Hello,

We are a sheet-metal and machine shop that builds roller conveyors and packing lines for small factories, sold from a catalogue. Customers now ask for a driverless vehicle with a powered roller deck to carry totes between the lines. We expect to make 150 a year. That pays for no press tools, and for one simple mould at most.

It carries one tote of up to 100 kg, 300 to 400 mm wide and 400 to 600 mm long. It hands the tote over at either end to our standard conveyor, whose roller tops are 480 mm above the floor, in 6 s or less. The customer's own staff must be able to set it for another tote width. The tote has to stay aboard in any stop, and a full tote resting on the last roller must not upset the vehicle.

Aisles are narrow: it must turn on the spot within a 1,200 mm circle, and be no more than 1,050 mm long, 770 mm wide and 650 mm high. Keep it under 220 kg, as some sites move it between floors in a small goods lift. It should reach 1.1 m/s on dry indoor concrete and cross cover strips 3 mm high. Scraps and screws do fall out of totes.

It runs on 48 V, like our charging docks, for a 7-hour shift. It should also top up between jobs with nobody present. One person should be able to change the battery in ten minutes.

People walk in the same aisles, so it must satisfy ISO 3691-4, and somebody standing on any side must be able to reach a stop button.

Please send us a design that we can build.

---

**1. Loads from the tote and the aisle**

The vehicle is put at 185 kg, so 285 kg moves when loaded. Three cases size it:
- Driving off at 1 m/s²: 285 N, plus about 56 N of rolling resistance (2% of 2,796 N).
- A full tote with its whole weight on the last roller: 1,000 N.
- A full tote running into an end stop: 1,000 N, taken as its own weight turned sideways.

**2. Turning inside 1,200 mm: two driven wheels at mid-length**

A steered drive wheel at one end would need only one drive. The vehicle would then turn about an axle some 350 mm from its middle, and the far deck corner would sweep about 1,720 mm. Two wheels at mid-length, steered by their speed difference, turn it about its centre. The deck corners (R45, centred 415 and 275 mm out) then sweep 2 x (498 + 45) = 1,086 mm.

**3. Six wheels on an uneven floor: rockers**

Four casters and two drive wheels on a rigid frame would let a cover strip lift a drive wheel off the floor. Sprung drive wheels would work, but their grip would not grow with the load.

Each drive wheel therefore shares a 12 mm steel rocker with a rear caster. The two front casters share a cross beam, so the body rests on three pivots. The pin is 190 mm from the drive wheel and 160 mm from the caster's swivel axis, which gives the wheel 160/350 = 46% of the rocker's load, or 41 to 50% as the caster's 27 mm trail swings round. All told, the drive wheels bear about a third of the weight. Driving off then needs a floor friction of 341 / 932 N = 0.37.

The tyre stands 49.5 mm outside the pin's middle and the caster 44 mm inside, so their tipping moments on the pin nearly cancel. Rubber buffers end the swing at 3 degrees, or 10 mm at the drive wheel.

The rocker pins are also the body's rear tipping line. A 100 kg tote on the last roller acts 209 mm behind them: 981 N x 0.209 m = 205 N m. The body's own weight is estimated to hold 275 N m. A 4.3 kg steel block low in the nose, 600 mm ahead of the pins, adds 25 N m, which makes 300.

**4. Wheel drives**

- Needed: 341 N / 2 x 0.08 m = 13.6 N m per wheel.
- Given: a 1.27 N m servo through a 20:1 hub reducer at 90% efficiency, 23 N m.
- Speed: 3,000 / 20 = 150 rpm on a 160 mm tyre, 1.26 m/s.
- Holding: 1.5 N m brake x 20 = 30 N m.

The reducer's own bearing pair carries the wheel. The polyurethane tyre is cast onto an aluminium rim, and takes the one mould we are allowed.

**5. Moving the tote: nine chained rollers**

The rollers stand 99.8 mm apart, so a 400 mm tote between the gates lies on at least four. Each is a 50 x 1.5 mm tube on bearings 479 mm apart. With 1,000 N at its middle it sees 120 N m / 2,691 mm³ = 45 MPa.

Round belts are quieter. At the motor's rated torque the first one would have to pass 4.6 / 0.025 = 184 N by friction, and a slipping belt would free the load from the brake. We use 05B chain from roller to roller, with one gear motor driving rollers 4 and 5.

- Needed: about 50 N of rolling drag and 50 N to accelerate at 0.5 m/s², x 0.025 m = 2.5 N m.
- Given: 4.6 N m at 100 rpm, which is 0.26 m/s.
- Holding: the 9 N m spring brake keeps 360 N at the roller surface.

**6. Keeping it aboard: a rising gate at each end**

Braked rollers alone are not enough. At a friction of 0.2 the tote slides at about 2 m/s², and a hard stop can reach that. A 5 mm plate therefore rises between the last two rollers at each end. Its top stands 44 mm above the rollers when up and 6 mm below them when down, and 709 mm is free between the gates.

A crank with 25 mm throw moves each plate and ends at dead centre, so a push on the gate cannot turn it. The worm motor gives 4 / 0.025 = 160 N at mid-stroke. The gate weighs about 20 N, and we allow 100 N for a tote rubbing on it.

With 1,000 N near its top, the plate sees about 180 MPa across the follower's slot, so it is S355.

**7. Tote width: clamped polyethylene guides**

Two strips hang on slotted brackets, held by sixteen clamp screws. They set the lane from 320 to 420 mm, and their ends taper to lead the tote in.

**8. People in the aisle**

One safety scanner looks out of the nose, another between tail and deck. A stop at 1 m/s² from full speed takes 0.8 m plus reaction time. Hollow safety edges back the scanners up at docking speed. Four stop buttons sit in pairs at the front right and rear left corners, so every side has one at one of its ends.

**9. Battery, electrics and falling scraps**

A 48 V, 25 Ah pack lies low behind the axle and slides out at the rear. Two copper pads on the tail door charge it in the dock, and are dead elsewhere.

The computer, safety controller, power board and contactors lie on one tray under a 246 x 292 mm hatch in the deck. A lid over the hatch and a hood over the deck's circuit board catch what falls between the rollers. Both slide out sideways under the rollers. The conveyor's driver lies partly below a roller gap, so it has a sheet roof on one leg, open at the sides for its cables and for air. The gate motors lie under rollers, and their brackets fold over the cranks and switches, where a dropped screw could jam.

Motor cables have a loop for the rockers. All the deck's wires pass one 25-pole connector, so the deck comes off with four M10 screws and one plug.

**10. Making**

- Frames, rockers and deck: S235 plate, laser-cut, and sawn tube, welded and painted. Bores and threads that must line up are finished after welding.
- Covers: mostly 1.5 mm DC01, laser-cut, bent and rolled. The nose lid and the tail covers are in halves that come off sideways.
- Inner carriers and guards: mostly galvanised or zinc-plated sheet, which needs no paint.
- Pins, shafts, roller ends and rims: turned. Pivot seats: milled. Ballast block: sawn from 130 x 50 mm flat bar.
- Guides: routed from HDPE plate.
- Bought: servos, reducers, casters, bearings, chains, gear motors, battery, scanners, controllers and switches.

**11. Assembly**

1. Weld and paint the frames.
2. Fit wheels, drives and pins to the rockers, then dowel and bolt them to the base plate. Bolt the ballast block into the nose.
3. Fit guards, switches, battery, tray, sensor bridge and looms.
4. Close the nose, fit drivers and converters from the sides, then add lids, tail covers, door and safety edges.
5. Fit gates, conveyor motor, electrics and the driver's roof to the deck, then bolt it on and plug it in.
6. Fit rollers and chains, tension the motor's loop, then add covers, panels and guides.

**12. Check against the brief**

| Target | Verdict |
|---|---|
| 1,050 x 770 x 650 mm | 934 x 694 x 578 with the guides set wide; to be checked again with the deck's safety edge and the raised stop buttons |
| 1,200 mm circle | 1,086, to which the same edge adds; to be checked |
| Under 220 kg | 185 estimated, with ballast; to be weighed |
| 100 kg on the last roller | 205 against 300 N m; to be tested |
| Tote sizes | Met: lane 320 to 420, 709 between gates; the customer's staff reset the guides from above with a screwdriver |
| Tote stays aboard | Gate stress leaves a factor of about 2 at a steady 1,000 N; the impact after a slide of up to 309 mm has to be worked out, then tested |
| Rollers at 480 mm | Met: 481 |
| Handover in 6 s | Gate 1 s, then 815 mm at 0.26 m/s with its ramp: about 4.4 s; to be tested |
| 1.1 m/s | Met: 1.26 |
| 3 mm strips | Swing suffices; starting with casters against a strip to be tested |
| Falling scraps | Hatch, deck board, the conveyor's driver and the gate drives are covered; to be tested, with the driver's temperature |
| 48 V, 7 h | 1,200 Wh x 0.95 / 160 W = 7.1 h; to be tested with the ballast in, little in reserve. A pack aged to 80% gives 5.7 h: top-ups within the shift or a larger pack must be settled |
| Unattended charging | Provided; to be tested in the dock |
| Battery in ten minutes | Six screws and the plugs; to be timed |
| Stop buttons | Reach not shown: the deck's two stand 555 mm up, as far as 884 mm from a flank's other end. ISO 13850 recommends at least 600 mm, so they must be raised, then tried from every side |
| ISO 3691-4 | Missed as long as the chains can be reached and the deck's flanks have no safety edge; then to be assessed |
| Tooling | Met: one mould |

Weak spots that we must settle:
- With the tote on the very edge of the tail, the moment is 265 N m. That is 12% below what the body holds with its ballast, and would be only 4% below without. Whether the block is heavy enough must be settled once the body is weighed; any more comes out of the 35 kg left below 220.
- The roller covers are open below, so a finger can reach the chains between the rollers. The safety assessment must rule on this. The covers' cut-outs leave 3 mm above each roller, as 9 mm would let a finger in. Below the roller's axis they run straight down, so that the covers lift off, and leave up to 8 mm, or 13 mm at their rounded lower corners; the covers' ends are open too. Plates under the roller ends must close the chain side from below, and these gaps with it. How they get past the motor's chain guard, the gates' rod ties and the chain clips, which run 2 mm from the rail, has to be worked out; oiling the chains will take longer.
- The scanners miss a small triangle at the middle of each flank. The deck also overhangs the safety edges at the sides and corners, where only the scanners protect. A safety edge must also run along the deck's flanks and round its corners, proud of the guide brackets when set wide, and turns be slow enough to stop within its stroke; it uses some of the 76 mm spare in width and the 114 mm in the turning circle. Its stroke for a given turning speed, its carrier on the panels and its wires through the deck's connector have to be worked out.
- The guide tips are springy: 50 N bends them about 5 mm. Thicker tips or outer brackets set nearer the ends have to be worked out.

Open points, not yet drawn in the model that follows:
- Chain plates, the deck's safety edge and the raised stop buttons: no release without them.

design.py (build123d, millimetres) builds the pieces and their assembly, and ends with product, the parts list, where each made piece names the folder of its shop programs. Its other words: bodies: what moves as one, the first standing still; joins: how the copies of a body hold; joints: a tree, each at 0 in the pose drawn; stops: copies that meet at the end of a range; loops: pins that close a linkage; couples: gears, screws, belts and cables; rolls: how it runs on the floor; cables: drawn only; order: each copy with the way it comes from, and how far; show: about six seconds of the product at work; along: threaded on before the wire is fixed; carries: the load of its use; yearly: how many are made in a year; spec: the ratings, loads, sizes and flows of such a product; drives: what moves each axis; tools: tool points with their payload. Part 1 of 5:

FILE: design.py
"""Roller-top AGV: a two-wheel chassis on rockers under a nine-roller conveyor deck with two stop gates.

The nose points to -x and the left side is -y. Copies are numbered left before right, front before rear.
Shells and deck panels are drawn from the vehicle's datum: on the floor, midway between the drive wheels.
"""

import math
from collections import namedtuple
from itertools import product as grid

from build123d import *


BOTH = (-1, 1)
UP, DOWN, AFT, FORE = (0, 0, 1), (0, 0, -1), (1, 0, 0), (-1, 0, 0)
CLEAR = {3: 3.4, 4: 4.5, 5: 5.5, 6: 6.6, 8: 9, 10: 11}  # clearance holes
PITCH = {3: 0.5, 4: 0.7, 5: 0.8, 6: 1, 8: 1.25, 10: 1.5}  # ISO coarse threads
LEAD_IN = 0.5
CLINCH_HOLE = {3: 4.2, 4: 5.4, 5: 6.4}
RIVET_HOLE, RIVET_L = {5: 7, 6: 9}, {5: 11, 6: 13}  # small-head rivet nuts, as set
SKIN = 1.5  # all covers
PANEL_HOLE = 22.3  # IEC 60947-5-1 buttons and sockets


def ring(radius, count, start=0):
    """Evenly spaced spots on a circle."""
    return [polar(radius, start + 360 * k / count) for k in range(count)]


def polar(radius, angle, centre=(0, 0)):
    return centre[0] + radius * math.cos(math.radians(angle)), centre[1] + radius * math.sin(math.radians(angle))


def corners(u, v, centre=(0, 0)):
    return [(centre[0] + a * u, centre[1] + b * v) for a, b in grid(BOTH, BOTH)]


def about(half, middle=0):
    return middle - half, middle + half


# Chassis shell
BODY_X, BODY_Y, BODY_R = 460, 290, 150
CORNER = (BODY_X - BODY_R, BODY_Y - BODY_R)
INNER_R = BODY_R - SKIN
RIM_Z, SKIRT_Z, SKIRT_X = 27, 19, 262
NOSE_Z, NOSE_T, NOSE_END, NOSE_SINK_D = 170, 3, -60, 9
TAIL_Z, TAIL_T = 228, 2
QUARTER_X, QUARTER_Z, DOOR_GAP = 297, 150, 1.5  # the seams round each tail corner
QUARTER_LEG = CORNER[0] - QUARTER_X
QUARTER_Y = CORNER[1] - QUARTER_LEG
DOOR_Y, DOOR_Z, DOOR_T = QUARTER_Y - DOOR_GAP, (RIM_Z, TAIL_Z - TAIL_T - 1), 3
DOOR_X = BODY_X - DOOR_T
DOOR_SCREWS = list(grid(about(115), (45, 205)))
DECK_Z, HUMP_GAP = 288, 1
JOINT_X, STRIP_X, STRIP_Z, STRIP_T = 8, 20, (190, 286), 2
PROW = [(-116, BODY_Y), (-265, 80)]
STERN = [(118, BODY_Y), (222, 80)]
HUMP_R, HUMP_BEND, HUMP_LEDGE, SIDE_LEDGE = 60, 3, 7, 15
PROW_HOLE_X, PROW_HOLE_D = -106, 3
ARCH_R, ARCH_BORE, ARCH_CUT, ARCH_T, ARCH_Z, ARCH_TOE = 118, 85, 100, 4, 15, 6
NICHE_DEPTH, NICHE_H, NICHE_ANGLE, NICHE_HOLE_Z, DRAIN_D = 26, 51, 32, 21, 3
NICHE_U = BODY_R - NICHE_DEPTH
NICHE_V = math.sqrt(INNER_R**2 - NICHE_U**2)
NICHE_Z = {-1: NOSE_Z - NOSE_T - NICHE_H, 1: QUARTER_Z - NICHE_H}
SOCKET_V, SWITCH_V = 34, 50
LIGHT_Z, LIGHT_ANGLE, LIGHT_LAP, DIFFUSER_T, LED_T, LED_H = (46, 66), 24, 6, 3, 3, 12
DIFFUSER_ANGLE = 27
EDGE_Z, EDGE_PROUD, EDGE_LIP, EDGE_R = 15, 7, 20, 5
EDGE_WALL = 1.5  # round its switching chamber, which gives 6 of stroke
EDGE_LEAD, EDGE_LEAD_D = (280, -276), 9
LIDAR_X, LIDAR_WINDOW = -374, ((-425, -323), about(50))
VENT_X, VENT_Y, VENT_HOLES, VENT_HOLE_D = (-429, -403), (97, 156), (15, 35), 2.5
SLIT_W = 3
WINDOW_Y, WINDOW_Z, BEZEL_Y, BEZEL_RIM, PANE_T = 29, (119, 149), 41, 6, 2
BEZEL_SCREWS = list(grid(about(35), WINDOW_Z))
SLOT_Y, SLOT_Z, SLOT_PLATE_Y, SLOT_PLATE_Z = 39, (85, 109), 57, (72, 112.5)
SLOT_SCREWS = list(grid(about(51), (80, 106)))
RATING_AT, RATING_SIZE, RATING_T = (-240, 87), (120, 70), 1
RATING_SCREWS = corners(55, 30)
LUG_T, LUG_W, LUG_L, LUG_HOLE = 4, 24, 28, 16.5
LUG_X, LUG_Y = BODY_X - SKIN - LUG_HOLE, BODY_Y - SKIN - LUG_HOLE
NOSE_LUGS = [(-LUG_X, s * 66, 0) for s in BOTH] + [(-164, s * LUG_Y, -90 * s) for s in BOTH]
NOSE_FEET = [(-LUG_X, s * 100, 0) for s in BOTH] + [(-130, s * LUG_Y, -90 * s) for s in BOTH]
FOOT_R, FOOT_ANGLES = math.sqrt(INNER_R**2 - (LUG_W / 2) ** 2) - LUG_HOLE, (6, 84)
QUARTER_FEET = [(*polar(FOOT_R, s * a, (CORNER[0], s * CORNER[1])), 180 + s * a) for s, a in grid(BOTH, FOOT_ANGLES)]
SIDE_SCREW, SIDE_BRACKET_T, SIDE_BRACKET_W, SIDE_BRACKET_FOOT, SIDE_BRACKET_H = (152, 47), 3, 44, 28, 33
SIDE_BRACKET_HOLES = [(s * 12, -19) for s in BOTH]

# Chassis frame
BASE_Z, BASE_T, BASE_GAP = 18, 8, 0.5
FLOOR = BASE_Z + BASE_T
BASE_IN = SKIN + BASE_GAP
BALLAST_X, BALLAST_SIZE, BALLAST_BOLT = -410, (84, 130, 50), 40  # under the sensor bridge
BALLAST_BOLTS = [(BALLAST_X, s * BALLAST_BOLT) for s in BOTH]
WALL_T, WALL_Y, WALL_X = 5, 150, 241
BAY_X = WALL_X - WALL_T
FRONT_WALL_Z, REAR_WALL_Z, WALL_SHOULDER = 160, TAIL_Z - TAIL_T, (-202, 243)  # the tail tops rest on the rear wall
WALL_WINDOWS = [(about(42), (32, 142)), ((-215, -70), (50, 142)), ((70, 215), (60, 190)), ((-150, -20), (215, 262)), ((10, 125), (215, 262))]
FRONT_WINDOWS = [((20, 130), (55, 140)), ((-130, -20), (55, 140))]
REAR_GATE = (about(102), (0, 206))  # the battery slides out through it, and through the door's frame
DOOR_FRAME_T, DOOR_FRAME_Y = 10, (54, 134)
WINDOW_R = 10
BEARER_X, BEARER_W, BEARER_T = (-170, 150), 50, 10
BEARER_Z = DECK_Z - BEARER_T
DECK_BOLT_X, DECK_BOLT_Y, DOWEL_X, DOWEL_D = (-150, 135), 178, -50, 8
TAIL_LUG_X, TAIL_LUG_Y = DOOR_X - DOOR_FRAME_T - LUG_HOLE, (70, 118)  # a key reaches their screws under the deck's end
TAIL_LUGS = [(TAIL_LUG_X, s * y, 180) for s in BOTH for y in TAIL_LUG_Y]

# Drive wheels
WHEEL_D, WHEEL_W, WHEEL_FACE, RIM_D, DRUM_D = 160, 45, 286, 135, 96
AXLE_Z = WHEEL_D / 2
RIM_PCD, RIM_SPREAD, RIM_SINK, RIM_SINK_D, JACK_DEPTH = 112, 14, 7.5, 9.5, 10
RIM_SCREWS = [polar(RIM_PCD / 2, 90 * k + RIM_SPREAD * j) for k in range(4) for j in (-1, 0, 1)]
JACK_HOLES = ring(RIM_PCD / 2, 4, 45)
DRUM_HOLES, DRUM_GROOVE = ring(34, 3, 60) + [(0, 0)], (82, 85)
TYRE_R = 3
HUB_FLANGE_D, HUB_FLANGE_T, HUB_PILOT, HUB_NECK, DRUM_FLANGE_D, DRUM_FLANGE_T = 110, 12, 80, 20, 128, 8
HUB_SCREWS = ring(48, 6)
HUB_RATIO, HUB_BEARING = 20, (60, 78, 10)  # two 6812
SERVO_W, SERVO_PILOT, SERVO_SHAFT, SERVO_FLANGE, SERVO_L, BRAKE_L, ENCODER_L = 60, 50, 14, 8, 85, 32, 20  # 60 mm servo frame
SERVO_SCREWS, SERVO_KEY = ring(35, 4, 45), 5
GUARD_Y, GUARD_TAB, GUARD_FOOT, GUARD = (232, 285), 263, 108, [(85.5, 131), (40, 177)]
GUARD_HOLE = (98, 274)

# Rockers, beam and casters
ARM_T, ARM_Y, ARM_R, ARM_TOP, ARM_TOE, ARM_PAST, BEAM_PAST = 12, 220, 58, 132, 118, 10, 25
# The rockers' pins are the body's rear tipping line: it stays down with the whole payload on the tail's edge, and the drive wheels bear a third of the weight
PIVOT_X, PIVOT_Z, PIVOT_D, PIVOT_PLAY, SWING = 190, 70, 20, 0.05, 3
PIN_HEAD_D, PIN_HEAD_T, PIN_GROOVE_D, PIN_GROOVE_W = 24, 3, 18, 7
PIVOT_Y = ARM_Y - ARM_T / 2
BOSS_D, BOSS_L, BUSH_D, BUSH_L, BUSH_FLANGE, BUSH_FLANGE_D, BUSH_PRESS = 32, 46.6, 23, 16.5, 1.5, 30, 0.04
BOSS_COLLAR_D, BOSS_COLLAR_T, WELD_GAP = 38, 4, 0.2
SEAT_T, SEAT_W, SEAT_BOLT, SEAT_THREAD, SEAT_GAP = 20, 44, 14, 14, 25
SEAT_DOWEL_HOLE, SEAT_DOWEL_DEPTH = 8.1, 10
SEAT_TOP = PIVOT_Z + SEAT_W / 2
SEAT_MID = SEAT_GAP + SEAT_T / 2
BUFFER_D, BUFFER_H, BUFFER_AT = 20, 15, 55
ARM_LOW = PIVOT_Z - (PIVOT_Z - FLOOR - BUFFER_H) * math.cos(math.radians(SWING)) + (BUFFER_AT + BUFFER_D / 2) * math.sin(math.radians(SWING))
ARM_KNEE = 70
SPUR_W, SPUR_Z, SPUR_R = 12, FLOOR + 5.5, 3  # a rising wheel squeezes its buffer until this spur lands on the base
CASTER_X, CASTER_Y, CASTER_HOLE = {-1: 315, 1: 350}, {-1: 150, 1: 170}, 144
CASTERS = [(e * CASTER_X[e], s * CASTER_Y[e]) for e, s in grid(BOTH, BOTH)]
CASTER_H, CASTER_D, CASTER_W, CASTER_TRAIL, CASTER_PLATE, CASTER_PLATE_T = 95, 75, 30, 27, 70, 4
CASTER_SCREWS = corners(26, 26)
PAD_SIZE, PAD_T, PAD_CORNER = (76, 112), 8, 26  # the rear corners are cut to clear the niches
PAD_TOP = CASTER_H + PAD_T
BEAM_CROWN, CROWN_R = 40, 50
WHEEL_NOTCHES = [(72, 228), (41, 198)]  # a sinking wheel squeezes its buffer until the arm's eye lands on the inner notch's edge

# Battery and electrics
BATTERY_X, BATTERY_Y, BATTERY_H = (66, 371), 95, 165
BATTERY_TOP = FLOOR + BATTERY_H
BATTERY_FOOT, BATTERY_FOOT_T, BATTERY_SLOT = 24, 3, 11.5
BATTERY_SCREWS = [(BATTERY_X[1] + 13, s * 85) for s in BOTH]
RUNNER_X, RUNNER_Y, RUNNER_T, RUNNER_LEAD = (70, 232), (97, 115), 6, (30, 8)
CLAMP_T, CLAMP_W, CLAMP_GAP, CLAMP_FOOT, CLAMP_KNEE, CLAMP_LIP, CLAMP_SLOPE = 3, 60, 8, 26, 161, 24, 45
CLAMP_HOLES = [(CLAMP_GAP + 17, s * 18) for s in BOTH]
CUSHION_W, CUSHION_T = 20, 6  # the battery's edge squeezes it by 1.5
TRAY_X, TRAY_Y, TRAY_Z, TRAY_T, TRAY_SKIRT = (-208, 38), 147, 180, 2, 14
TRAY_LUGS = [(x, s * (WALL_Y - LUG_HOLE), -90 * s) for s in BOTH for x in (-190, 14)]
TRAY_WINDOW = ((-40, 24), (88, 122))
STAND_Y, STAND_T, STAND_FOOT, STAND_X, STAND_TOP = 228, 3, 30, (118, 286), 224  # carries main switch and fuse box
STAND_ARCH = (about(30, PIVOT_X), (0, 105))  # it straddles the right rocker's pivot
STAND_SCREWS = [(x, STAND_Y + 19) for x in (139, 253)]
MAIN_SWITCH_X, FUSE_BOX_X, STAND_Z = 152, 236, 172
KNOB_HOLE, FUSE_WINDOW = 50, (42, 33)
BRIDGE_Z, BRIDGE_T, BRIDGE_X, BRIDGE_Y, BRIDGE_FOOT = 114, 3, (-432, -394), 168, 27
BRIDGE_TABLE = ((-456, -333), about(50))
BRIDGE_MID = sum(BRIDGE_X) / 2
BRIDGE_SCREWS = [(BRIDGE_MID, s * 185) for s in BOTH]
LIDAR_SCREWS = corners(30, 30, (LIDAR_X, 0))
CAMERA_X, DOCKING_SCREW, DEPTH_SCREW = -456, (30, 18), (12, 38)
POD_Y, POD_SCREW = sum(VENT_Y) / 2, 18
SCANNER_X, SCANNER_Z, SCANNER_LEAN = 414, 176, 3  # the rear one looks out between tail and deck; its plane falls below 200 within its field
SCANNER_W, SCANNER_H, SCANNER_R, SCANNER_GAP, SHELF_T = 80, (53, 81, 95), 10, 2, 3  # the heights of window, cap and top
SCANNER_SCREWS = corners(30, 30)
CHARGER_Z, CHARGER_SIZE, CHARGER_FACE, CHARGER_SCREW_Y = 66, (140, 68, 30), (128, 60), 82
PAD_L, PAD_W, PAD_GAP, PAD_PROUD = 120, 18, 16, 3  # the dock's sprung brushes reach them under the deck's overhang
SPACER_H, BOARD_T, BOARD_EDGE = 10, 1.6, 5
EAR_T, EAR_L, PLUG_H, TERMINAL_H, POWER_PLUG_H, POLE = 3, 14, 10, 14, 24, 8
Unit = namedtuple("Unit", "size spots plugs terminals", defaults=[()])  # a boxed unit on two ears: its body, where its copies stand, its plugs and power terminals
# Servo drivers and converters sit outside the frame walls, under the nose lids; what is on the tray lies under the deck's hatch
SERVO_DRIVER = Unit((120, 76, 35), [(-164, s * 214, FLOOR) for s in BOTH], list(grid((-16, 12), about(22))) + [(-16, 0), (12, 0), (44, 24)], [(-44, -14), (-44, 14), (44, 0)])
CONVERTER, CONVERTER_AT = Unit((110, 56, 30), [], [(-40, 0), (40, 0)]), (-100, 182)
COMPUTER = Unit((124, 96, 38), [(-122, 94, TRAY_Z)], list(grid((-48, -24, 0, 24, 48), (-30, 0, 30))))
SAFETY_UNIT = Unit((124, 90, 38), [(-122, -97, TRAY_Z)], list(grid(range(-48, 49, 16), (-30, 0, 30))))
CONTACTOR = Unit((40, 44, 40), [(-2, y, TRAY_Z) for y in (-46, -98)], [(12, 0)], [(-10, 12), (-10, -12)])
BUS_BLOCK = Unit((44, 96, 28), [(-2, 34, TRAY_Z)], [(12, 38)], list(grid(about(12), (-34, -10, 14))))
MAIN_SWITCH = Unit((54, 54, 34), [], [], [(0, -14), (0, 14)])
FUSE_BOX = Unit((72, 90, 46), [], [(v, -33) for v in about(14)], list(grid(about(14), (-11, 11, 33))))
RELAY_AT = (126, 176)  # the charge relay, on the rear wall
POWER_BOARD, POWER_BOARD_AT = (140, 84), (-122, -3, TRAY_Z + SPACER_H)
POWER_PLUGS = {
    "light 1": (-48, -32), "brake 1": (-34, -32), "key": (-18, -32), "safety": (18, -32), "scanner": (34, -32), "light 3": (48, -32),
    "light 2": (-48, 32), "brake 2": (-34, 32), "signals": (-18, 32), "computer": (18, 32), "deck": (34, 32), "light 4": (48, 32),
    "brakes": (-62, -17), "lidar": (-62, 0), "driver 1": (62, -19), "supply": (62, 0), "driver 2": (62, 19),
}

# Deck
DECK_X, DECK_Y, DECK_R, DECK_TOP, DECK_T = 460, 320, 45, 540, 6
DECK_FLOOR = DECK_Z + DECK_T
FRAME_X, FRAME_Y = DECK_X - SKIN, DECK_Y - SKIN
SEAM_X, SEAM_GAP = 397, 0.5
NOTCH_Y, NOTCH_Z, LEDGE_W, RELIEF = 251, 479, 20, 2
PANEL_SCREW_X, PANEL_SCREW_Z = (-377, 0, 377), (318, 527)
END_SCREWS = list(grid((-230, 0, 230), (312, 456)))
CORNER_SCREW_X, CORNER_SCREW_Z, CORNER_SCREW_END = 407, (305, PANEL_SCREW_Z[1]), (264, 525)
RAIL_T, RAIL_Z, RAIL_LIP, RAIL_FLANGE = 3, 420, 28, 316
RAIL_X = DECK_X - DECK_R
ROW_Y, ROW_PITCH, ROW_COUNT = 286, 30, 25
ROW_X = [ROW_PITCH * (k - (ROW_COUNT - 1) / 2) for k in range(ROW_COUNT)]
LAMP_AT, LAMP_HOLE, STOP_AT = (417, 283), 30.5, (-424, 288)
POST_W, POST_WALL, POST_R, CORNER_POST_L, MIDDLE_POST_L = 30, 3, 4.5, 50, 20
POST_X, POST_Y = RAIL_X - CORNER_POST_L / 2, FRAME_Y - POST_W / 2
END_PLATE_T, END_PLATE_Z, END_WINDOW = 3, 474, (about(215), (332, 436))
CORNER_LUG, CORNER_LUG_T = (22, 24), 5
NUT_BAR_W, NUT_BAR_T, NUT_BAR_END = 20, 6, 10
COUPLING_AT, COUPLING_SIZE, COUPLING_CUT, COUPLING_GAP = (65, 176), (96, 29.5), (73, 24), 4  # all the deck's wires pass one size 16A connector on the right bearer
COUPLING_L, COUPLING_Z, COUPLING_SCREWS = 79.5, (4, 26, 84), corners(43, 8.75)  # the heights of its flange, socket and plug
GLAND_D, GLAND_L, GLAND_Z = 28, 16, 64
ROLLER_GAP_X = (-150, 50)  # a driver passes between the rollers here
HATCH_X, HATCH_Y, HATCH_R, HATCH_LAP = (-204, 42), 146, 20, 15  # over the whole tray
HATCH_SCREWS = [(ROLLER_GAP_X[0], s * (HATCH_Y + HATCH_LAP / 2)) for s in BOTH] + [(ROLLER_GAP_X[1], s * 110) for s in BOTH]
HOOD_X, HOOD_Y, HOOD_Z, HOOD_FOOT = (75, 255), (-164, 12), (312, 372), 16  # over the deck board; cables pass under its aprons
HOOD_SCREWS = list(grid((HOOD_X[0] - 10, HOOD_X[1] + 10), (-140, -12)))
DECK_BOARD, DECK_BOARD_AT = (170, 110), (sum(HOOD_X) / 2, sum(HOOD_Y) / 2, DECK_FLOOR + SPACER_H)
DECK_PLUGS = {
    "lamp 1": (-60, -48), "eye 1": (-38, -48), "eye 2": (-16, -48), "eye 3": (16, -48), "switch 3": (38, -48), "switch 4": (60, -48),
    "roller supply": (-60, 48), "gate 1": (-38, 48), "roller signals": (-16, 48), "lamp 2": (16, 48), "gate 2": (38, 48), "bus": (60, 48),
    "supply": (-77, 28), "controls": (-77, 8), "switch 1": (-77, -8), "switch 2": (-77, -28),
}
ROLLER_DRIVER = Unit((100, 70, 32), [(150, 80, DECK_FLOOR)], [(-30, 18), (-30, -18), (30, 0), (0, 18)])
ROOF_X, ROOF_Y, ROOF_Z, ROOF_LEG_X, ROOF_APRON = (84, 216), (26, 42, 122), 402, (146, 172), 12  # over the conveyor's driver and its cables
ROOF_SCREWS = [(x, 32) for x in (152, 166)]

# Rollers and their drive
CHAIN_PITCH, CHAIN_ROLLER, CHAIN_PLATE, CHAIN_INSIDE, CHAIN_W, CHAIN_CLIP = 8, 5, 7.1, 3, 8.6, 3.1  # ISO 606 05B-1
TEETH, TOOTH_W, TOOTH_RELIEF, TIP_D, ROOT_R, FLANK_ANGLE = 19, 2.8, (0.8, 3.5), 52, 2.6, 60
ROLLER_LINKS, CHAIN_SLACK = 44, 0.2
ROLLER_D, ROLLER_WALL, ROLLER_Z, ROLLERS = 50, 1.5, 456, 9
ROLLER_PITCH = CHAIN_PITCH * (ROLLER_LINKS - TEETH) / 2 - CHAIN_SLACK
ROLLER_X = [ROLLER_PITCH * (k - (ROLLERS - 1) / 2) for k in range(ROLLERS)]
ROLLER_Y = 2  # each shaft is drawn against the chain side's rail, and floats 4 short of the other
TUBE_Y, TUBE_BORE, TUBE_SEAT, SPIGOT_L, PRESS = (-245, 218), 47.4, 14, 12, 0.08
SHAFT_D, SHAFT_END, SHAFT_THREAD, SHAFT_PLAY = 17, NOTCH_Y - ROLLER_Y, 15, 0.1
SHOULDER_D, SHOULDER_L, SHOULDER_THREAD, SHOULDER_HOLE, SHOULDER_SINK = 10, 10, 13, 10.1, 8  # ISO 7379 screws in jig-drilled holes set the centres
BEARING_BORE, BEARING_D, BEARING_W, BEARING_Y, LIP_BORE, HEAD_END = 15, 32, 9, 235, 26, 247  # 6002 with C3 clearance
HOUSING_BORE = BEARING_D - 0.01  # M7
CHAIN_R = CHAIN_PITCH / 2 / math.sin(math.pi / TEETH)
CHAIN_Y, HEAD_HUB, HEAD_COLLAR = (231, 241.5), 39.5, 1.5  # the clips of the two rows face away from each other
HEAD_ROWS = [y - ROLLER_Y for y in CHAIN_Y]
DRIVE_LINKS, DRIVEN = 60, 3  # the motor's loop runs over rollers 4 and 5
DRIVE_SIDE = (CHAIN_PITCH * (DRIVE_LINKS - TEETH) - ROLLER_PITCH - CHAIN_SLACK) / 2
DRIVE_DROP = math.sqrt(DRIVE_SIDE**2 - (ROLLER_PITCH / 2) ** 2)
MOTOR_X, MOTOR_Y, MOTOR_Z = ROLLER_X[DRIVEN] + ROLLER_PITCH / 2, 208, ROLLER_Z - DRIVE_DROP
MOTOR_W, MOTOR_L, MOTOR_SHAFT, MOTOR_PILOT, MOTOR_KEY, MOTOR_SCREWS = 80, 104, 10, 34, 3, ring(47, 4, 45)
MOTOR_D, MOTOR_GEAR_L, MOTOR_BRAKE_L = 74, 54, 30
MOTOR_BRACKET_T, MOTOR_BRACKET_W, MOTOR_BRACKET_FOOT, MOTOR_TENSION = 4, 100, 38, 4
MOTOR_BRACKET_HOLES = [(s * 38, 26) for s in BOTH]
PINION_HUB, PINION_HUB_L = 34, 12
DRIVE_GUARD_X, DRIVE_GUARD_Y, DRIVE_GUARD_Z, DRIVE_GUARD_WING, DRIVE_GUARD_END = 90, (219, 244), (300, 439), 418, 112
DRIVE_GUARD_FOOT, DRIVE_GUARD_NOTCH, DRIVE_GUARD_WINDOW = (225, 239), 57, (about(46), (0, 392))
DRIVE_GUARD_HOLES = [(s * 103, sum(DRIVE_GUARD_FOOT) / 2) for s in BOTH]
DRIVE_LID_HOLES = [(s * 103, 360) for s in BOTH]
COVER_X, COVER_Y, COVER_TOP, COVER_LOW, COVER_BACK = 441, 219, 521, 441, 493
SCALLOP_D, SCALLOP_Z, SCALLOP_R = ROLLER_D + 6, ROLLER_Z, 5  # 3 clear: no gap for a finger above the rollers
COVER_SCREW_X, COVER_SCREW_Z = (-400, -150, 150, 400), 503
COVER_SLOTS, COVER_SLOT_Y, COVER_SLOT_W = [(-300, 146), (0, 60), (300, 146)], 228, 3.5
COVER_END_HOLE = (430, 235)
EYE_SIZE, EYE_SCREW, EYE_WINDOW_Z = (31, 21, 11), 12.7, (508, 515)

# Stop gates
GATE_X, GATE_W, GATE_T, GATE_R = 357, 230, 5, 5
GATE_TOP = {-1: 501, 1: 478}
GATE_MID, GATE_H, GATE_FOOT, GATE_BEND = 500, 175, 50, 10
CRANK_Z, CRANK_THROW, CRANK_D, CRANK_T, CRANK_X, CRANK_BORE, CRANK_FLAT, CRANK_THREAD = 372, 25, 66, 12, -18, 8, 3, 10
CRANK_ANGLE = {e: math.degrees(math.asin((GATE_TOP[e] - GATE_MID) / CRANK_THROW)) for e in BOTH}
FOLLOWER_D, FOLLOWER_W, FOLLOWER_PLAY, FOLLOWER_STUD, FOLLOWER_SHANK, FOLLOWER_L = 16, 11, 0.3, 6, 8, 16  # KR16
ROD_D, ROD_PLAY, ROD_L, ROD_AT, ROD_THREAD = 12, 0.06, 126, [(31, s * 85) for s in BOTH], 14
TIE_Z, TIE_W, TIE_T, TIE_PLAY = 414, 44, 5, 0.3
LINEAR_D, LINEAR_L, LINEAR_FLANGE, LINEAR_SCREW = 21, 57, 6, 16  # LMH12L size
WORM_X, WORM_SCREWS = -29, list(grid((-9, 33), about(14)))
GATE_BRACKET_T, GATE_BRACKET_Y, GATE_BRACKET_TOP, GATE_BRACKET_FOOT = 3, (-84, 56), 436, -2
GATE_BRACKET_ROOF = -5  # its top flange keeps scraps off the crank
GATE_BRACKET_HOLES = [(-12, -59), (-12, 44)]
SWITCH_Z, SWITCH_Y, SWITCH_GAP, SWITCH_WINDOW = 418, (-48, -70), 1.5, 16
SWITCH_LEAD = 5  # at dead centre a window's edge is this far past its switch's axis, and the whole M8 face is clear

# Guides
GUIDE_X, GUIDE_Y, GUIDE_Z, GUIDE_T, GUIDE_TIP, GUIDE_TAPER = 466, 200, (525, 565), 20, 8, 250
GUIDE_SCREW_Z, GUIDE_SINK, GUIDE_SINK_D, GUIDE_TRAVEL = 553, 8, 11, (-20, 30)  # 320 to 420 clear: a 400 tote passes
BRACKET_X, BRACKET_W, BRACKET_T, BRACKET_END, BRACKET_R = (-315, -105, 105, 315), 50, 3, 317, 5
GUIDE_SCREW_X = [x + s * ROW_PITCH / 2 for x in BRACKET_X for s in BOTH]


# Planes, places and the features that the pieces are built from
def level(z):
    """x and y; its normal is +z."""
    return Plane.XY.offset(z)


def flank(y):
    """x and z; its normal is -y."""
    return Plane.XZ.offset(-y)


def across(x):
    """y and z; its normal is +x."""
    return Plane.YZ.offset(x)


def at(point, way=UP, x=None):
    """The place whose z axis points that way."""
    return Plane(point, x or (AFT if not way[0] else (0, way[0], 0)), way).location


def spot(x, y, z, turn=0):
    return Location((x, y, z), (0, 0, turn))


def pegs(plane, spots, d, length, mode=Mode.ADD):
    with BuildSketch(plane) as circles:
        with Locations(*spots):
            Circle(d / 2)
    extrude(circles.sketch, length, mode=mode)


def holes(plane, spots, d, depth):
    pegs(plane, spots, d, depth, Mode.SUBTRACT)


def block(plane, u, v, depth, r=0, mode=Mode.ADD):
    with BuildSketch(plane) as outline:
        with Locations((sum(u) / 2, sum(v) / 2)):
            size = abs(u[1] - u[0]), abs(v[1] - v[0])
            RectangleRounded(*size, r) if r else Rectangle(*size)
    extrude(outline.sketch, depth, mode=mode)


def window(plane, u, v, depth, r=0):
    block(plane, u, v, depth, r, Mode.SUBTRACT)


def slots(plane, spots, length, width, depth, turn=0):
    with BuildSketch(plane) as outline:
        with Locations(*spots):
            SlotOverall(length, width, rotation=turn)
    extrude(outline.sketch, depth, mode=Mode.SUBTRACT)


def shape(plane, points):
    """A polygon; a third number rounds that corner."""
    if sum(a[0] * b[1] - b[0] * a[1] for a, b in zip(points, points[1:] + points[:1])) < 0:
        points = points[::-1]
    with BuildSketch(plane) as outline:
        Polygon(*[p[:2] for p in points], align=None)
        for p in points:
            if len(p) > 2 and p[2]:
                fillet(outline.vertices().sort_by_distance(p[:2])[0], p[2])
    return outline.sketch


def folded(plane, path, t, r):
    """The section of a bent sheet. The metal lies left of the path; r is the inner radius, unless a corner gives its own."""
    line = [Vector(p[:2]) for p in path]
    normals = [Vector(a.Y - b.Y, b.X - a.X).normalized() for a, b in zip(line, line[1:])]
    face, back = [], []
    for k, (p, a, b) in enumerate(zip(line, normals[:1] + normals, normals + normals[-1:])):
        turn, inner = a.cross(b).Z, (*path[k], r)[2]
        q = p + (a + b) * (t / (1 + a.dot(b)))
        face.append((p.X, p.Y, abs(turn) > 1e-6 and inner + t * (turn > 0)))
        back.append((q.X, q.Y, abs(turn) > 1e-6 and inner + t * (turn < 0)))
    return shape(plane, face + back[::-1])


def turned(points, mode=Mode.ADD):
    """Revolves (radius, z) points about z."""
    revolve(shape(Plane.XZ, points), Axis.Z, mode=mode)


def sleeve(bore, d, z, edge=0, mode=Mode.ADD):
    """A ring from z[0] to z[1] with its four edges chamfered."""
    a, b, (low, high) = bore / 2, d / 2, z
    plain = [(a, low), (b, low), (b, high), (a, high)]
    broken = [(a, low + edge), (a + edge, low), (b - edge, low), (b, low + edge), (b, high - edge), (b - edge, high), (a + edge, high), (a, high - edge)]
    turned(broken if edge else plain, mode)


def hexagon(plane, flats, depth, mode=Mode.ADD):
    with BuildSketch(plane) as outline:
        RegularPolygon(flats / 2, 6, major_radius=False)
    extrude(outline.sketch, depth, mode=mode)


def plugs(plane, spots):
    """Keyed sockets with their plugs in."""
    for u, v in spots:
        block(plane, about(6, u), about(5, v), PLUG_H / 2)
        block(plane, about(4.5, u), about(3.5, v), PLUG_H)
        block(plane, about(1.5, u), (v, v + 5), PLUG_H - 2)


def terminals(plane, spots):
    """M6 studs with their ring lugs on, each under its boot."""
    pegs(plane, spots, 16, TERMINAL_H / 2)
    pegs(plane, spots, 11, TERMINAL_H)


def power_plug(plane, u, v):
    """A keyed two-pole battery connector, its poles along v."""
    block(plane, about(9, u), about(2 * POLE + 2, v), POWER_PLUG_H / 2, 2)
    block(plane, about(7, u), about(2 * POLE, v), POWER_PLUG_H, 2)
    block(plane, (u, u + 9), about(2, v), POWER_PLUG_H - 4)


def symmetric(half):
    """An outline from its half on the +y side."""
    return half + [(p[0], -p[1], *p[2:]) for p in half[::-1]]


def mirrored(half):
    """An outline from its half on the +x side."""
    return half + [(-p[0], *p[1:]) for p in half[::-1]]


# Chassis shell
def wrap(e, start, z):
    """The skin round the nose (e = -1) or the tail (e = 1), from x = start."""
    path = [(start, -e * BODY_Y), (e * BODY_X, -e * BODY_Y), (e * BODY_X, e * BODY_Y), (start, e * BODY_Y)]
    extrude(folded(level(z[0]), path, SKIN, INNER_R), z[1] - z[0])


def corner_cuts(e, centre, middle):
    """The niche and the light slot of a corner at the nose (e = -1) or the tail (e = 1)."""
    for half, (low, high) in ((NICHE_ANGLE, (NICHE_Z[e], NICHE_Z[e] + NICHE_H)), (LIGHT_ANGLE, LIGHT_Z)):
        wedge = [centre, polar(2 * BODY_R, middle - half, centre), polar(2 * BODY_R, middle + half, centre)]
        extrude(shape(level(low), wedge), high - low, mode=Mode.SUBTRACT)


def hump_path(points):
    (side_x, side_y), (tip_x, tip_y) = points
    return [(side_x, side_y, HUMP_BEND), (tip_x, tip_y, HUMP_R)]


def hump_ledge(points, e, end):
    """The edge of a top plate that runs in under the hump's wall, and on beneath its sides to x = end."""
    (side_x, side_y), (tip_x, tip_y) = points
    slope = (tip_x - side_x) / (side_y - tip_y)
    back = e * HUMP_LEDGE
    return [(end, side_y), (end, side_y - SIDE_LEDGE), (side_x - back + slope * SIDE_LEDGE, side_y - SIDE_LEDGE, WINDOW_R), (tip_x - back, tip_y, HUMP_R)]


def make_nose_shell():
    with BuildPart() as part:
        wrap(-1, NOSE_END, (SKIRT_Z, NOSE_Z - NOSE_T))
        window(level(SKIRT_Z), (-BODY_X, -SKIRT_X), about(BODY_Y), RIM_Z - SKIRT_Z)
        holes(flank(BODY_Y), [(0, AXLE_Z)], 2 * ARCH_CUT, 2 * BODY_Y)
        for s in BOTH:
            corner_cuts(-1, (-CORNER[0], s * CORNER[1]), s * 135)
        window(across(-BODY_X), about(WINDOW_Y), WINDOW_Z, SKIN, 2)
        window(across(-BODY_X), about(SLOT_Y), SLOT_Z, SKIN, 2)
        holes(across(-BODY_X), BEZEL_SCREWS + SLOT_SCREWS, CLINCH_HOLE[3], SKIN)
        holes(flank(-BODY_Y), [(RATING_AT[0] + u, RATING_AT[1] + v) for u, v in RATING_SCREWS], CLINCH_HOLE[3], -SKIN)
    return part.part


def nose_top(s):
    """One half of the lid; it comes off sideways."""
    with BuildPart() as part:
        extrude(shape(level(0), symmetric([(-BODY_X, BODY_Y, BODY_R), *hump_ledge(PROW, -1, NOSE_END)])), NOSE_T)
        window(level(0), *LIDAR_WINDOW, NOSE_T, 12)
        window(level(0), about(BODY_X), (s * SLIT_W / 2, -s * BODY_Y), NOSE_T)
        window(level(0), VENT_X, [s * y for y in VENT_Y], NOSE_T, 1.5)
        holes(level(0), corners(*VENT_HOLES, (sum(VENT_X) / 2, s * sum(VENT_Y) / 2)), VENT_HOLE_D, NOSE_T)
        with Locations(*[(x, y, NOSE_T) for x, y, _ in NOSE_LUGS if s * y > 0]):
            CounterSinkHole(CLEAR[4] / 2, NOSE_SINK_D / 2, NOSE_T, 90)
    return part.part


def make_left_nose_top():
    return nose_top(-1)


def make_right_nose_top():
    return nose_top(1)


def make_prow():
    """The right half; turned over, it is the left one."""
    with BuildPart() as part:
        path = [(-JOINT_X, BODY_Y), *hump_path(PROW), (PROW[1][0], SEAM_GAP)]
        height = DECK_Z - HUMP_GAP - NOSE_Z
        extrude(folded(level(0), path, SKIN, HUMP_BEND), height)
        holes(flank(BODY_Y), [(PROW_HOLE_X, height / 2)], PROW_HOLE_D, SKIN)
    return part.part


def tail_shell(s):
    """One half of the skin; it comes off sideways."""
    with BuildPart() as part:
        wrap(1, JOINT_X, (SKIRT_Z, TAIL_Z - TAIL_T))
        window(level(SKIRT_Z), about(BODY_X), (s * QUARTER_Y, -s * BODY_Y), TAIL_Z)
        window(level(SKIRT_Z), (SKIRT_X, BODY_X), about(BODY_Y), RIM_Z - SKIRT_Z)
        window(level(SKIRT_Z), (QUARTER_X - DOOR_GAP, BODY_X), about(BODY_Y), QUARTER_Z + DOOR_GAP - SKIRT_Z)
        holes(flank(BODY_Y), [(0, AXLE_Z)], 2 * ARCH_CUT, 2 * BODY_Y)
        holes(flank(BODY_Y), [SIDE_SCREW], CLEAR[5], 2 * BODY_Y)
        if s > 0:  # main switch and fuses are reached from outside
            holes(flank(BODY_Y), [(MAIN_SWITCH_X, STAND_Z)], KNOB_HOLE, SKIN)
            window(flank(BODY_Y), about(FUSE_WINDOW[0], FUSE_BOX_X), about(FUSE_WINDOW[1], STAND_Z), SKIN, 4)
    return part.part


def make_left_tail_shell():
    return tail_shell(-1)


def make_right_tail_shell():
    return tail_shell(1)


def make_tail_top():
    """The right half; turned over, it is the left one."""
    with BuildPart() as part:
        outline = [(BODY_X, SEAM_GAP), (BODY_X, BODY_Y, BODY_R), *hump_ledge(STERN, 1, STRIP_X + 1), (STERN[1][0] - HUMP_LEDGE, SEAM_GAP)]
        extrude(shape(level(0), outline), TAIL_T)
        holes(level(0), [(TAIL_LUG_X, y) for y in TAIL_LUG_Y], CLEAR[4], TAIL_T)
        window(level(0), (SCANNER_X - SCANNER_W / 2, BODY_X + SCANNER_W), about(SCANNER_W / 2 + SCANNER_GAP), TAIL_T, SCANNER_R + SCANNER_GAP)
    return part.part


def make_hump_wall():
    """The right half; turned over, it is the left one."""
    with BuildPart() as part:
        path = [(JOINT_X, BODY_Y), *hump_path(STERN), (STERN[1][0], SEAM_GAP)][::-1]
        extrude(folded(level(0), path, SKIN, HUMP_BEND), DECK_Z - HUMP_GAP - TAIL_Z)
    return part.part


def make_tail_corner():
    """Drawn round the centre of its arc; both corners take the same piece."""
    with BuildPart() as part:
        extrude(folded(level(RIM_Z), [(BODY_R, -QUARTER_LEG), (BODY_R, BODY_R), (-QUARTER_LEG, BODY_R)], SKIN, INNER_R), QUARTER_Z - RIM_Z)
        corner_cuts(1, (0, 0), 45)
    return part.part


CHARGER_SCREWS = [(s * CHARGER_SCREW_Y, CHARGER_Z) for s in BOTH]


def make_tail_door():
    """Comes off from outside, with the rear scanner and the charging contacts on it, and leaves the battery's way free."""
    with BuildPart() as part:
        block(level(0), about(DOOR_Y), DOOR_Z, DOOR_T, 2)
        window(level(0), about(CHARGER_FACE[0] / 2 + 0.5), about(CHARGER_FACE[1] / 2 + 0.5, CHARGER_Z), DOOR_T, 3)
        holes(level(0), DOOR_SCREWS + CHARGER_SCREWS, CLEAR[5], DOOR_T)
    return part.part


def make_scanner_shelf():
    with BuildPart() as part:
        half = SCANNER_W / 2
        extrude(shape(level(0), symmetric([(-half, half, 6), ((DOOR_X - SCANNER_X) / math.cos(math.radians(SCANNER_LEAN)), half)])), SHELF_T)
        holes(level(0), SCANNER_SCREWS, CLEAR[4], SHELF_T)
    return part.part


def make_arch_ring():
    with BuildPart() as part:
        with BuildSketch() as outline:
            Circle(ARCH_R)
            Circle(ARCH_BORE, mode=Mode.SUBTRACT)
            split(bisect_by=Plane.XZ.offset(AXLE_Z - ARCH_Z), keep=Keep.BOTTOM)
            fillet(outline.vertices().group_by(Axis.Y)[0], ARCH_TOE)
        extrude(amount=ARCH_T)
    return part.part


def make_niche_floor():
    with BuildPart() as part:
        pegs(level(0), [(0, 0)], 2 * INNER_R, SKIN)
        block(level(0), (NICHE_U, BODY_R), about(NICHE_V - 2), SKIN, mode=Mode.INTERSECT)
        holes(level(0), [((NICHE_U + INNER_R) / 2, 0)], DRAIN_D, SKIN)
    return part.part


def niche_wall(spots):
    with BuildPart() as part:
        block(level(0), about(NICHE_V), (-SKIN, NICHE_H), -SKIN)
        holes(level(0), [(v, NICHE_HOLE_Z) for v in spots], PANEL_HOLE, -SKIN)
    return part.part


def make_socket_wall():
    return niche_wall(about(SOCKET_V))


def make_button_wall():
    return niche_wall((0, SWITCH_V))


def lug(hole):
    with BuildPart() as part:
        back, tip, half = -LUG_HOLE, LUG_L - LUG_HOLE, LUG_W / 2
        extrude(shape(level(0), symmetric([(back, half), (tip, half, 6)])), LUG_T)
        holes(level(0), [(0, 0)], hole, LUG_T)
    return part.part


def make_shell_foot():
    return lug(CLEAR[5])


def make_top_lug():
    return lug(4)


def make_side_bracket():
    with BuildPart() as part:
        section = folded(across(-SIDE_BRACKET_W / 2), [(-SIDE_BRACKET_FOOT, 0), (0, 0), (0, SIDE_BRACKET_H)], SIDE_BRACKET_T, SIDE_BRACKET_T)
        extrude(section, SIDE_BRACKET_W)
        holes(level(0), SIDE_BRACKET_HOLES, CLEAR[5], SIDE_BRACKET_T)
        holes(flank(0), [(0, SIDE_SCREW[1] - FLOOR)], RIVET_HOLE[5], SIDE_BRACKET_T)
    return part.part


def make_joint_strip():
    with BuildPart() as part:
        block(level(0), about(STRIP_X), (0, STRIP_Z[1] - STRIP_Z[0]), STRIP_T, 2)
    return part.part


def curved_strip(radius, t, z, half_angle):
    with BuildSketch(Plane.XZ.rotated((0, 0, -half_angle))) as section:
        with Locations((radius - t / 2, sum(z) / 2)):
            Rectangle(t, z[1] - z[0])
    revolve(section.sketch, Axis.Z, 2 * half_angle)


def make_diffuser():
    with BuildPart() as part:
        curved_strip(INNER_R, DIFFUSER_T, (LIGHT_Z[0] - LIGHT_LAP, LIGHT_Z[1] + LIGHT_LAP), DIFFUSER_ANGLE)
    return part.part


def front_plate(y, z, t, screws, opening=None):
    with BuildPart() as part:
        block(level(0), about(y), z, t, 3)
        holes(level(0), screws, CLEAR[3], t)
        if opening:
            window(level(0), *opening, t, 2)
    return part.part


def make_window_pane():
    return front_plate(BEZEL_Y, (WINDOW_Z[0] - BEZEL_RIM, WINDOW_Z[1] + BEZEL_RIM), PANE_T, BEZEL_SCREWS)


def make_window_bezel():
    return front_plate(BEZEL_Y, (WINDOW_Z[0] - BEZEL_RIM, WINDOW_Z[1] + BEZEL_RIM), SKIN, BEZEL_SCREWS, (about(WINDOW_Y), WINDOW_Z))


def make_slot_plate():
    return front_plate(SLOT_PLATE_Y, SLOT_PLATE_Z, SKIN, SLOT_SCREWS, (about(SLOT_Y), SLOT_Z))


def make_rating_plate():
    return front_plate(RATING_SIZE[0] / 2, about(RATING_SIZE[1] / 2), RATING_T, RATING_SCREWS)


# Chassis frame
def ears(unit):
    """Where the screws of all copies of a boxed unit stand."""
    return [(x + s * (unit.size[0] + EAR_L) / 2, y) for x, y, _ in unit.spots for s in BOTH]


def upright_ears(unit, u, z):
    """The same for one that hangs on a wall."""
    return [(u, z + s * (unit.size[0] + EAR_L) / 2) for s in BOTH]


def board_holes(size, centre=(0, 0)):
    return list(grid((*about(size[0] / 2 - BOARD_EDGE, centre[0]), centre[0]), about(size[1] / 2 - BOARD_EDGE, centre[1])))


PIVOTS = [spot(PIVOT_X, s * PIVOT_Y, 0) for s in BOTH] + [spot(-CASTER_X[-1], 0, 0, 90)]  # each pin lies along its place's y

SEAT_BOLTS = [tuple((p * Pos(u, v)).position)[:2] for p in PIVOTS for u, v in corners(SEAT_BOLT, SEAT_MID)]
SEAT_DOWELS = [tuple((p * Pos(0, s * SEAT_MID)).position)[:2] for p in PIVOTS for s in BOTH]
BUFFERS = [tuple((p * Pos(s * BUFFER_AT, 0)).position)[:2] for p in PIVOTS for s in BOTH]
GUARD_SCREWS = [(e * GUARD_HOLE[0], s * GUARD_HOLE[1]) for s, e in grid(BOTH, BOTH)]
SIDE_BRACKET_SCREWS = [(SIDE_SCREW[0] + u, s * (BODY_Y - SKIN + v)) for s in BOTH for u, v in SIDE_BRACKET_HOLES]
CLAMP_SCREWS = [(BATTERY_X[0] - u, v) for u, v in CLAMP_HOLES]
FOOT_SCREWS = [p[:2] for p in NOSE_FEET + QUARTER_FEET]
BAY_SCREWS = ears(SERVO_DRIVER)
CONVERTER_SCREWS = [(x, CONVERTER_AT[1]) for x in about((CONVERTER.size[0] + EAR_L) / 2, CONVERTER_AT[0])]
TRAY_UNIT_SCREWS = [p for unit in (COMPUTER, SAFETY_UNIT, CONTACTOR, BUS_BLOCK) for p in ears(unit)]
RELAY_SCREWS = upright_ears(CONTACTOR, *RELAY_AT)
STAND_UNIT_SCREWS = upright_ears(MAIN_SWITCH, MAIN_SWITCH_X, STAND_Z) + upright_ears(FUSE_BOX, FUSE_BOX_X, STAND_Z)


def make_base_plate():
    with BuildPart() as part:
        block(level(0), about(BODY_X - BASE_IN), about(BODY_Y - BASE_IN), BASE_T, BODY_R - BASE_IN)
        (wide, outer), (narrow, inner) = WHEEL_NOTCHES
        for s in BOTH:
            half = [(wide, s * BODY_Y), (wide, s * outer, WINDOW_R), (narrow, s * outer, 3), (narrow, s * inner, WINDOW_R)]
            extrude(shape(level(0), mirrored(half)), BASE_T, mode=Mode.SUBTRACT)
        holes(level(0), CASTERS, CASTER_HOLE, BASE_T)
        holes(level(0), [(e * EDGE_LEAD[0], e * EDGE_LEAD[1]) for e in BOTH], EDGE_LEAD_D, BASE_T)
        holes(level(0), SEAT_BOLTS + BALLAST_BOLTS, CLEAR[8], BASE_T)
        holes(level(0), SEAT_DOWELS, DOWEL_D, BASE_T)
        holes(level(0), BUFFERS, 6, BASE_T)
        holes(level(0), GUARD_SCREWS + SIDE_BRACKET_SCREWS + CLAMP_SCREWS + BATTERY_SCREWS + BRIDGE_SCREWS + STAND_SCREWS + FOOT_SCREWS, 5, BASE_T)
        holes(level(0), BAY_SCREWS, 4, BASE_T)
    return part.part


def make_frame_wall():
    with BuildPart() as part:
        step_x, step_z = WALL_SHOULDER
        outline = [(-WALL_X, FLOOR), (WALL_X, FLOOR), (WALL_X, REAR_WALL_Z), (BEARER_X[1], REAR_WALL_Z, WINDOW_R), (BEARER_X[1], BEARER_Z)]
        outline += [(BEARER_X[0], BEARER_Z), (step_x, step_z, WINDOW_R), (step_x, FRONT_WALL_Z, WINDOW_R), (-WALL_X, FRONT_WALL_Z)]
        extrude(shape(level(0), outline), WALL_T)
        for u, v in WALL_WINDOWS:
            window(level(0), u, v, WALL_T, WINDOW_R)
        holes(level(0), CONVERTER_SCREWS, 4, WALL_T)
    return part.part


def make_front_wall():
    with BuildPart() as part:
        block(level(0), about(WALL_Y), (FLOOR, FRONT_WALL_Z), WALL_T)
        for u, v in FRONT_WINDOWS:
            window(level(0), u, v, WALL_T, WINDOW_R)
    return part.part


def make_rear_wall():
    with BuildPart() as part:
        block(level(0), about(WALL_Y), (FLOOR, REAR_WALL_Z), WALL_T)
        window(level(0), *REAR_GATE, WALL_T, WINDOW_R)
        holes(level(0), RELAY_SCREWS, 4, WALL_T)
    return part.part


def make_door_frame():
    """The right half; turned round, it is the left one. The rear scanner passes between their heads."""
    with BuildPart() as part:
        block(level(0), DOOR_FRAME_Y, (FLOOR, REAR_WALL_Z), DOOR_FRAME_T)
        window(level(0), *REAR_GATE, DOOR_FRAME_T, WINDOW_R)
        holes(level(0), [(y, z) for y, z in DOOR_SCREWS if y > 0], 5, DOOR_FRAME_T)
    return part.part


def make_battery_runner():
    """Guides one side of the battery in."""
    with BuildPart() as part:
        (front, back), (inner, outer), (long, wide) = RUNNER_X, RUNNER_Y, RUNNER_LEAD
        extrude(shape(level(0), [(front, inner), (back - long, inner), (back, inner + wide), (back, outer), (front, outer)]), RUNNER_T)
    return part.part


def make_ballast_block():
    """Bolted from below."""
    with BuildPart() as part:
        length, width, height = BALLAST_SIZE
        block(level(0), about(length / 2), about(width / 2), height)
        holes(level(0), [(0, s * BALLAST_BOLT) for s in BOTH], 8, SEAT_THREAD)
    return part.part


def make_deck_bearer():
    with BuildPart() as part:
        block(level(0), BEARER_X, (0, BEARER_W), BEARER_T, 5)
        holes(level(0), [(x, DECK_BOLT_Y - WALL_Y) for x in DECK_BOLT_X], 10, BEARER_T)
        holes(level(0), [(DOWEL_X, DECK_BOLT_Y - WALL_Y)], DOWEL_D, BEARER_T)
        x, y = COUPLING_AT[0], COUPLING_AT[1] - WALL_Y
        window(level(0), about(COUPLING_CUT[0] / 2, x), about(COUPLING_CUT[1] / 2, y), BEARER_T, 5)
        holes(level(0), [(x + u, y + v) for u, v in COUPLING_SCREWS], 3, BEARER_T)
    return part.part


# Rockers, beam and drive wheels
def make_rocker_arm():
    with BuildPart() as part:
        knee, heel, toe = PIVOT_X + ARM_KNEE, CASTER_X[1] - PAD_SIZE[0] / 2 - 6, CASTER_X[1] + ARM_PAST
        outline = [(0, ARM_LOW), (knee, ARM_LOW, SPUR_R), (knee, SPUR_Z), (knee + SPUR_W, SPUR_Z)]
        outline += [(heel, PAD_TOP, WINDOW_R), (toe, PAD_TOP), (toe, ARM_TOE, 6), (heel, ARM_TOP, CROWN_R), (0, ARM_TOP)]
        extrude(shape(level(0), outline), ARM_T)
        pegs(level(0), [(0, AXLE_Z)], 2 * ARM_R, ARM_T)
        holes(level(0), [(0, AXLE_Z)], HUB_PILOT, ARM_T)
        holes(level(0), [(u, AXLE_Z + v) for u, v in HUB_SCREWS], CLEAR[6], ARM_T)
        holes(level(0), [(PIVOT_X, PIVOT_Z)], BOSS_D + WELD_GAP, ARM_T)
    return part.part


def make_caster_beam():
    with BuildPart() as part:
        heel, toe = CASTER_Y[-1] - PAD_SIZE[1] / 2, CASTER_Y[-1] + BEAM_PAST
        half = [(ARM_KNEE, ARM_LOW), (heel - 8, PAD_TOP, 6), (toe, PAD_TOP), (toe, ARM_TOE, 6), (BEAM_CROWN, ARM_TOP, CROWN_R)]
        extrude(shape(level(0), mirrored(half)), ARM_T)
        holes(level(0), [(0, PIVOT_Z)], BOSS_D + WELD_GAP, ARM_T)
    return part.part


def make_caster_pad():
    with BuildPart() as part:
        x, y = PAD_SIZE[0] / 2, PAD_SIZE[1] / 2
        extrude(shape(level(0), symmetric([(-x, y, 6), (x - PAD_CORNER, y, 6), (x, y - PAD_CORNER, 6)])), PAD_T)
        holes(level(0), CASTER_SCREWS, 6, PAD_T)
    return part.part


def make_pivot_boss():
    with BuildPart() as part:
        sleeve(BUSH_D, BOSS_D, about(BOSS_L / 2), LEAD_IN)
        sleeve(BUSH_D, BOSS_COLLAR_D, (ARM_T / 2, ARM_T / 2 + BOSS_COLLAR_T))
    return part.part


def make_pivot_pin():
    """The set screws bear in its two grooves."""
    with BuildPart() as part:
        end = SEAT_GAP + SEAT_T
        pegs(level(-end), [(0, 0)], PIVOT_D - PIVOT_PLAY, 2 * end)
        chamfer(part.edges().sort_by(Axis.Z)[0], 2 * LEAD_IN)
        pegs(level(end), [(0, 0)], PIN_HEAD_D, PIN_HEAD_T)
        for s in BOTH:
            sleeve(PIN_GROOVE_D, PIN_HEAD_D, about(PIN_GROOVE_W / 2, s * SEAT_MID), mode=Mode.SUBTRACT)
    return part.part


SEAT = mirrored([(SEAT_W / 2, 0), (SEAT_W / 2, SEAT_TOP - FLOOR, 8)])


def make_pivot_seat():
    """Stands on a dowel, which sets the wheel's toe, and is bolted from below. Its milled foot lines up the bores, and its milled sides set the boss's end play."""
    with BuildPart() as part:
        extrude(shape(flank(SEAT_T / 2), SEAT), SEAT_T)
        holes(flank(SEAT_T / 2), [(0, PIVOT_Z - FLOOR)], PIVOT_D, SEAT_T)
        holes(level(0), [(s * SEAT_BOLT, 0) for s in BOTH], 8, SEAT_THREAD)
        holes(level(0), [(0, 0)], SEAT_DOWEL_HOLE, SEAT_DOWEL_DEPTH)
        holes(level(PIVOT_Z - FLOOR), [(0, 0)], 6, SEAT_W)
    return part.part


def make_wheel_rim():
    with BuildPart() as part:
        sleeve(DRUM_D, RIM_D, (0, WHEEL_W), LEAD_IN)
        with Locations(*[(u, v, WHEEL_W) for u, v in RIM_SCREWS]):
            CounterBoreHole(CLEAR[5] / 2, RIM_SINK_D / 2, RIM_SINK, WHEEL_W)
        holes(level(WHEEL_W), JACK_HOLES, 6, -JACK_DEPTH)  # for a puller
    return part.part


def make_tyre():
    with BuildPart() as part:
        turned([(RIM_D / 2, LEAD_IN), (WHEEL_D / 2, LEAD_IN, TYRE_R), (WHEEL_D / 2, WHEEL_W - LEAD_IN, TYRE_R), (RIM_D / 2, WHEEL_W - LEAD_IN)])
    return part.part


def make_wheel_guard():
    with BuildPart() as part:
        half = [(GUARD_FOOT, FLOOR + SKIN), (GUARD[0][0], FLOOR + SKIN), *GUARD]
        extrude(folded(flank(GUARD_Y[1]), mirrored(half), SKIN, SKIN), GUARD_Y[1] - GUARD_Y[0])
        window(level(FLOOR), about(GUARD_FOOT), (GUARD_Y[0], GUARD_TAB), 8)
        holes(level(FLOOR), [(e * GUARD_HOLE[0], GUARD_HOLE[1]) for e in BOTH], CLEAR[5], SKIN)
    return part.part


# Carriers of the electrics
def make_battery_clamp():
    """Stands off the battery's front, at x = 0. Its sloping lip presses a pack of any height down as it is pushed home."""
    with BuildPart() as part:
        knee = (CLAMP_GAP, CLAMP_KNEE)
        path = [polar(CLAMP_LIP, 180 - CLAMP_SLOPE, knee), knee, (CLAMP_GAP, 0), (CLAMP_GAP + CLAMP_FOOT, 0)]
        extrude(folded(flank(CLAMP_W / 2), path, CLAMP_T, CLAMP_T), CLAMP_W)
        holes(level(0), CLAMP_HOLES, CLEAR[5], CLAMP_T)
    return part.part


def make_switch_stand():
    with BuildPart() as part:
        path = [(STAND_Y, STAND_TOP), (STAND_Y, FLOOR), (STAND_Y + STAND_FOOT, FLOOR)]
        extrude(folded(across(STAND_X[0]), path, STAND_T, STAND_T), STAND_X[1] - STAND_X[0])
        fillet(part.edges().filter_by(Axis.Y).group_by(Axis.Z)[-1], 6)
        window(flank(STAND_Y), *STAND_ARCH, -STAND_FOOT, WINDOW_R)
        for unit, x in ((MAIN_SWITCH, MAIN_SWITCH_X), (FUSE_BOX, FUSE_BOX_X)):
            window(flank(STAND_Y), about(unit.size[1] / 2 - 2, x), about(unit.size[0] / 2 - 10, STAND_Z), -STAND_T, 3)
        holes(flank(STAND_Y), STAND_UNIT_SCREWS, 4, -STAND_T)
        holes(level(FLOOR), STAND_SCREWS, CLEAR[5], STAND_T)
    return part.part


def make_electrical_tray():
    """Lies on four lugs, 3 clear of each wall."""
    with BuildPart() as part:
        (front, back), low = TRAY_X, TRAY_Z - TRAY_SKIRT
        extrude(folded(flank(TRAY_Y), [(back, low), (back, TRAY_Z), (front, TRAY_Z), (front, low)], TRAY_T, TRAY_T), 2 * TRAY_Y)
        window(level(TRAY_Z), *TRAY_WINDOW, -TRAY_T, WINDOW_R)
        holes(level(TRAY_Z), TRAY_UNIT_SCREWS, CLINCH_HOLE[4], -TRAY_T)
        holes(level(TRAY_Z), board_holes(POWER_BOARD, POWER_BOARD_AT), CLINCH_HOLE[3], -TRAY_T)
        holes(level(TRAY_Z), [p[:2] for p in TRAY_LUGS], CLEAR[5], -TRAY_T)
    return part.part


CAMERA_SCREWS, DEPTH_SCREWS = ([(CAMERA_X + x, s * y) for s in BOTH] for x, y in (DOCKING_SCREW, DEPTH_SCREW))
POD_SCREWS = [(BRIDGE_MID, s * POD_Y + e * POD_SCREW) for s, e in grid(BOTH, BOTH)]
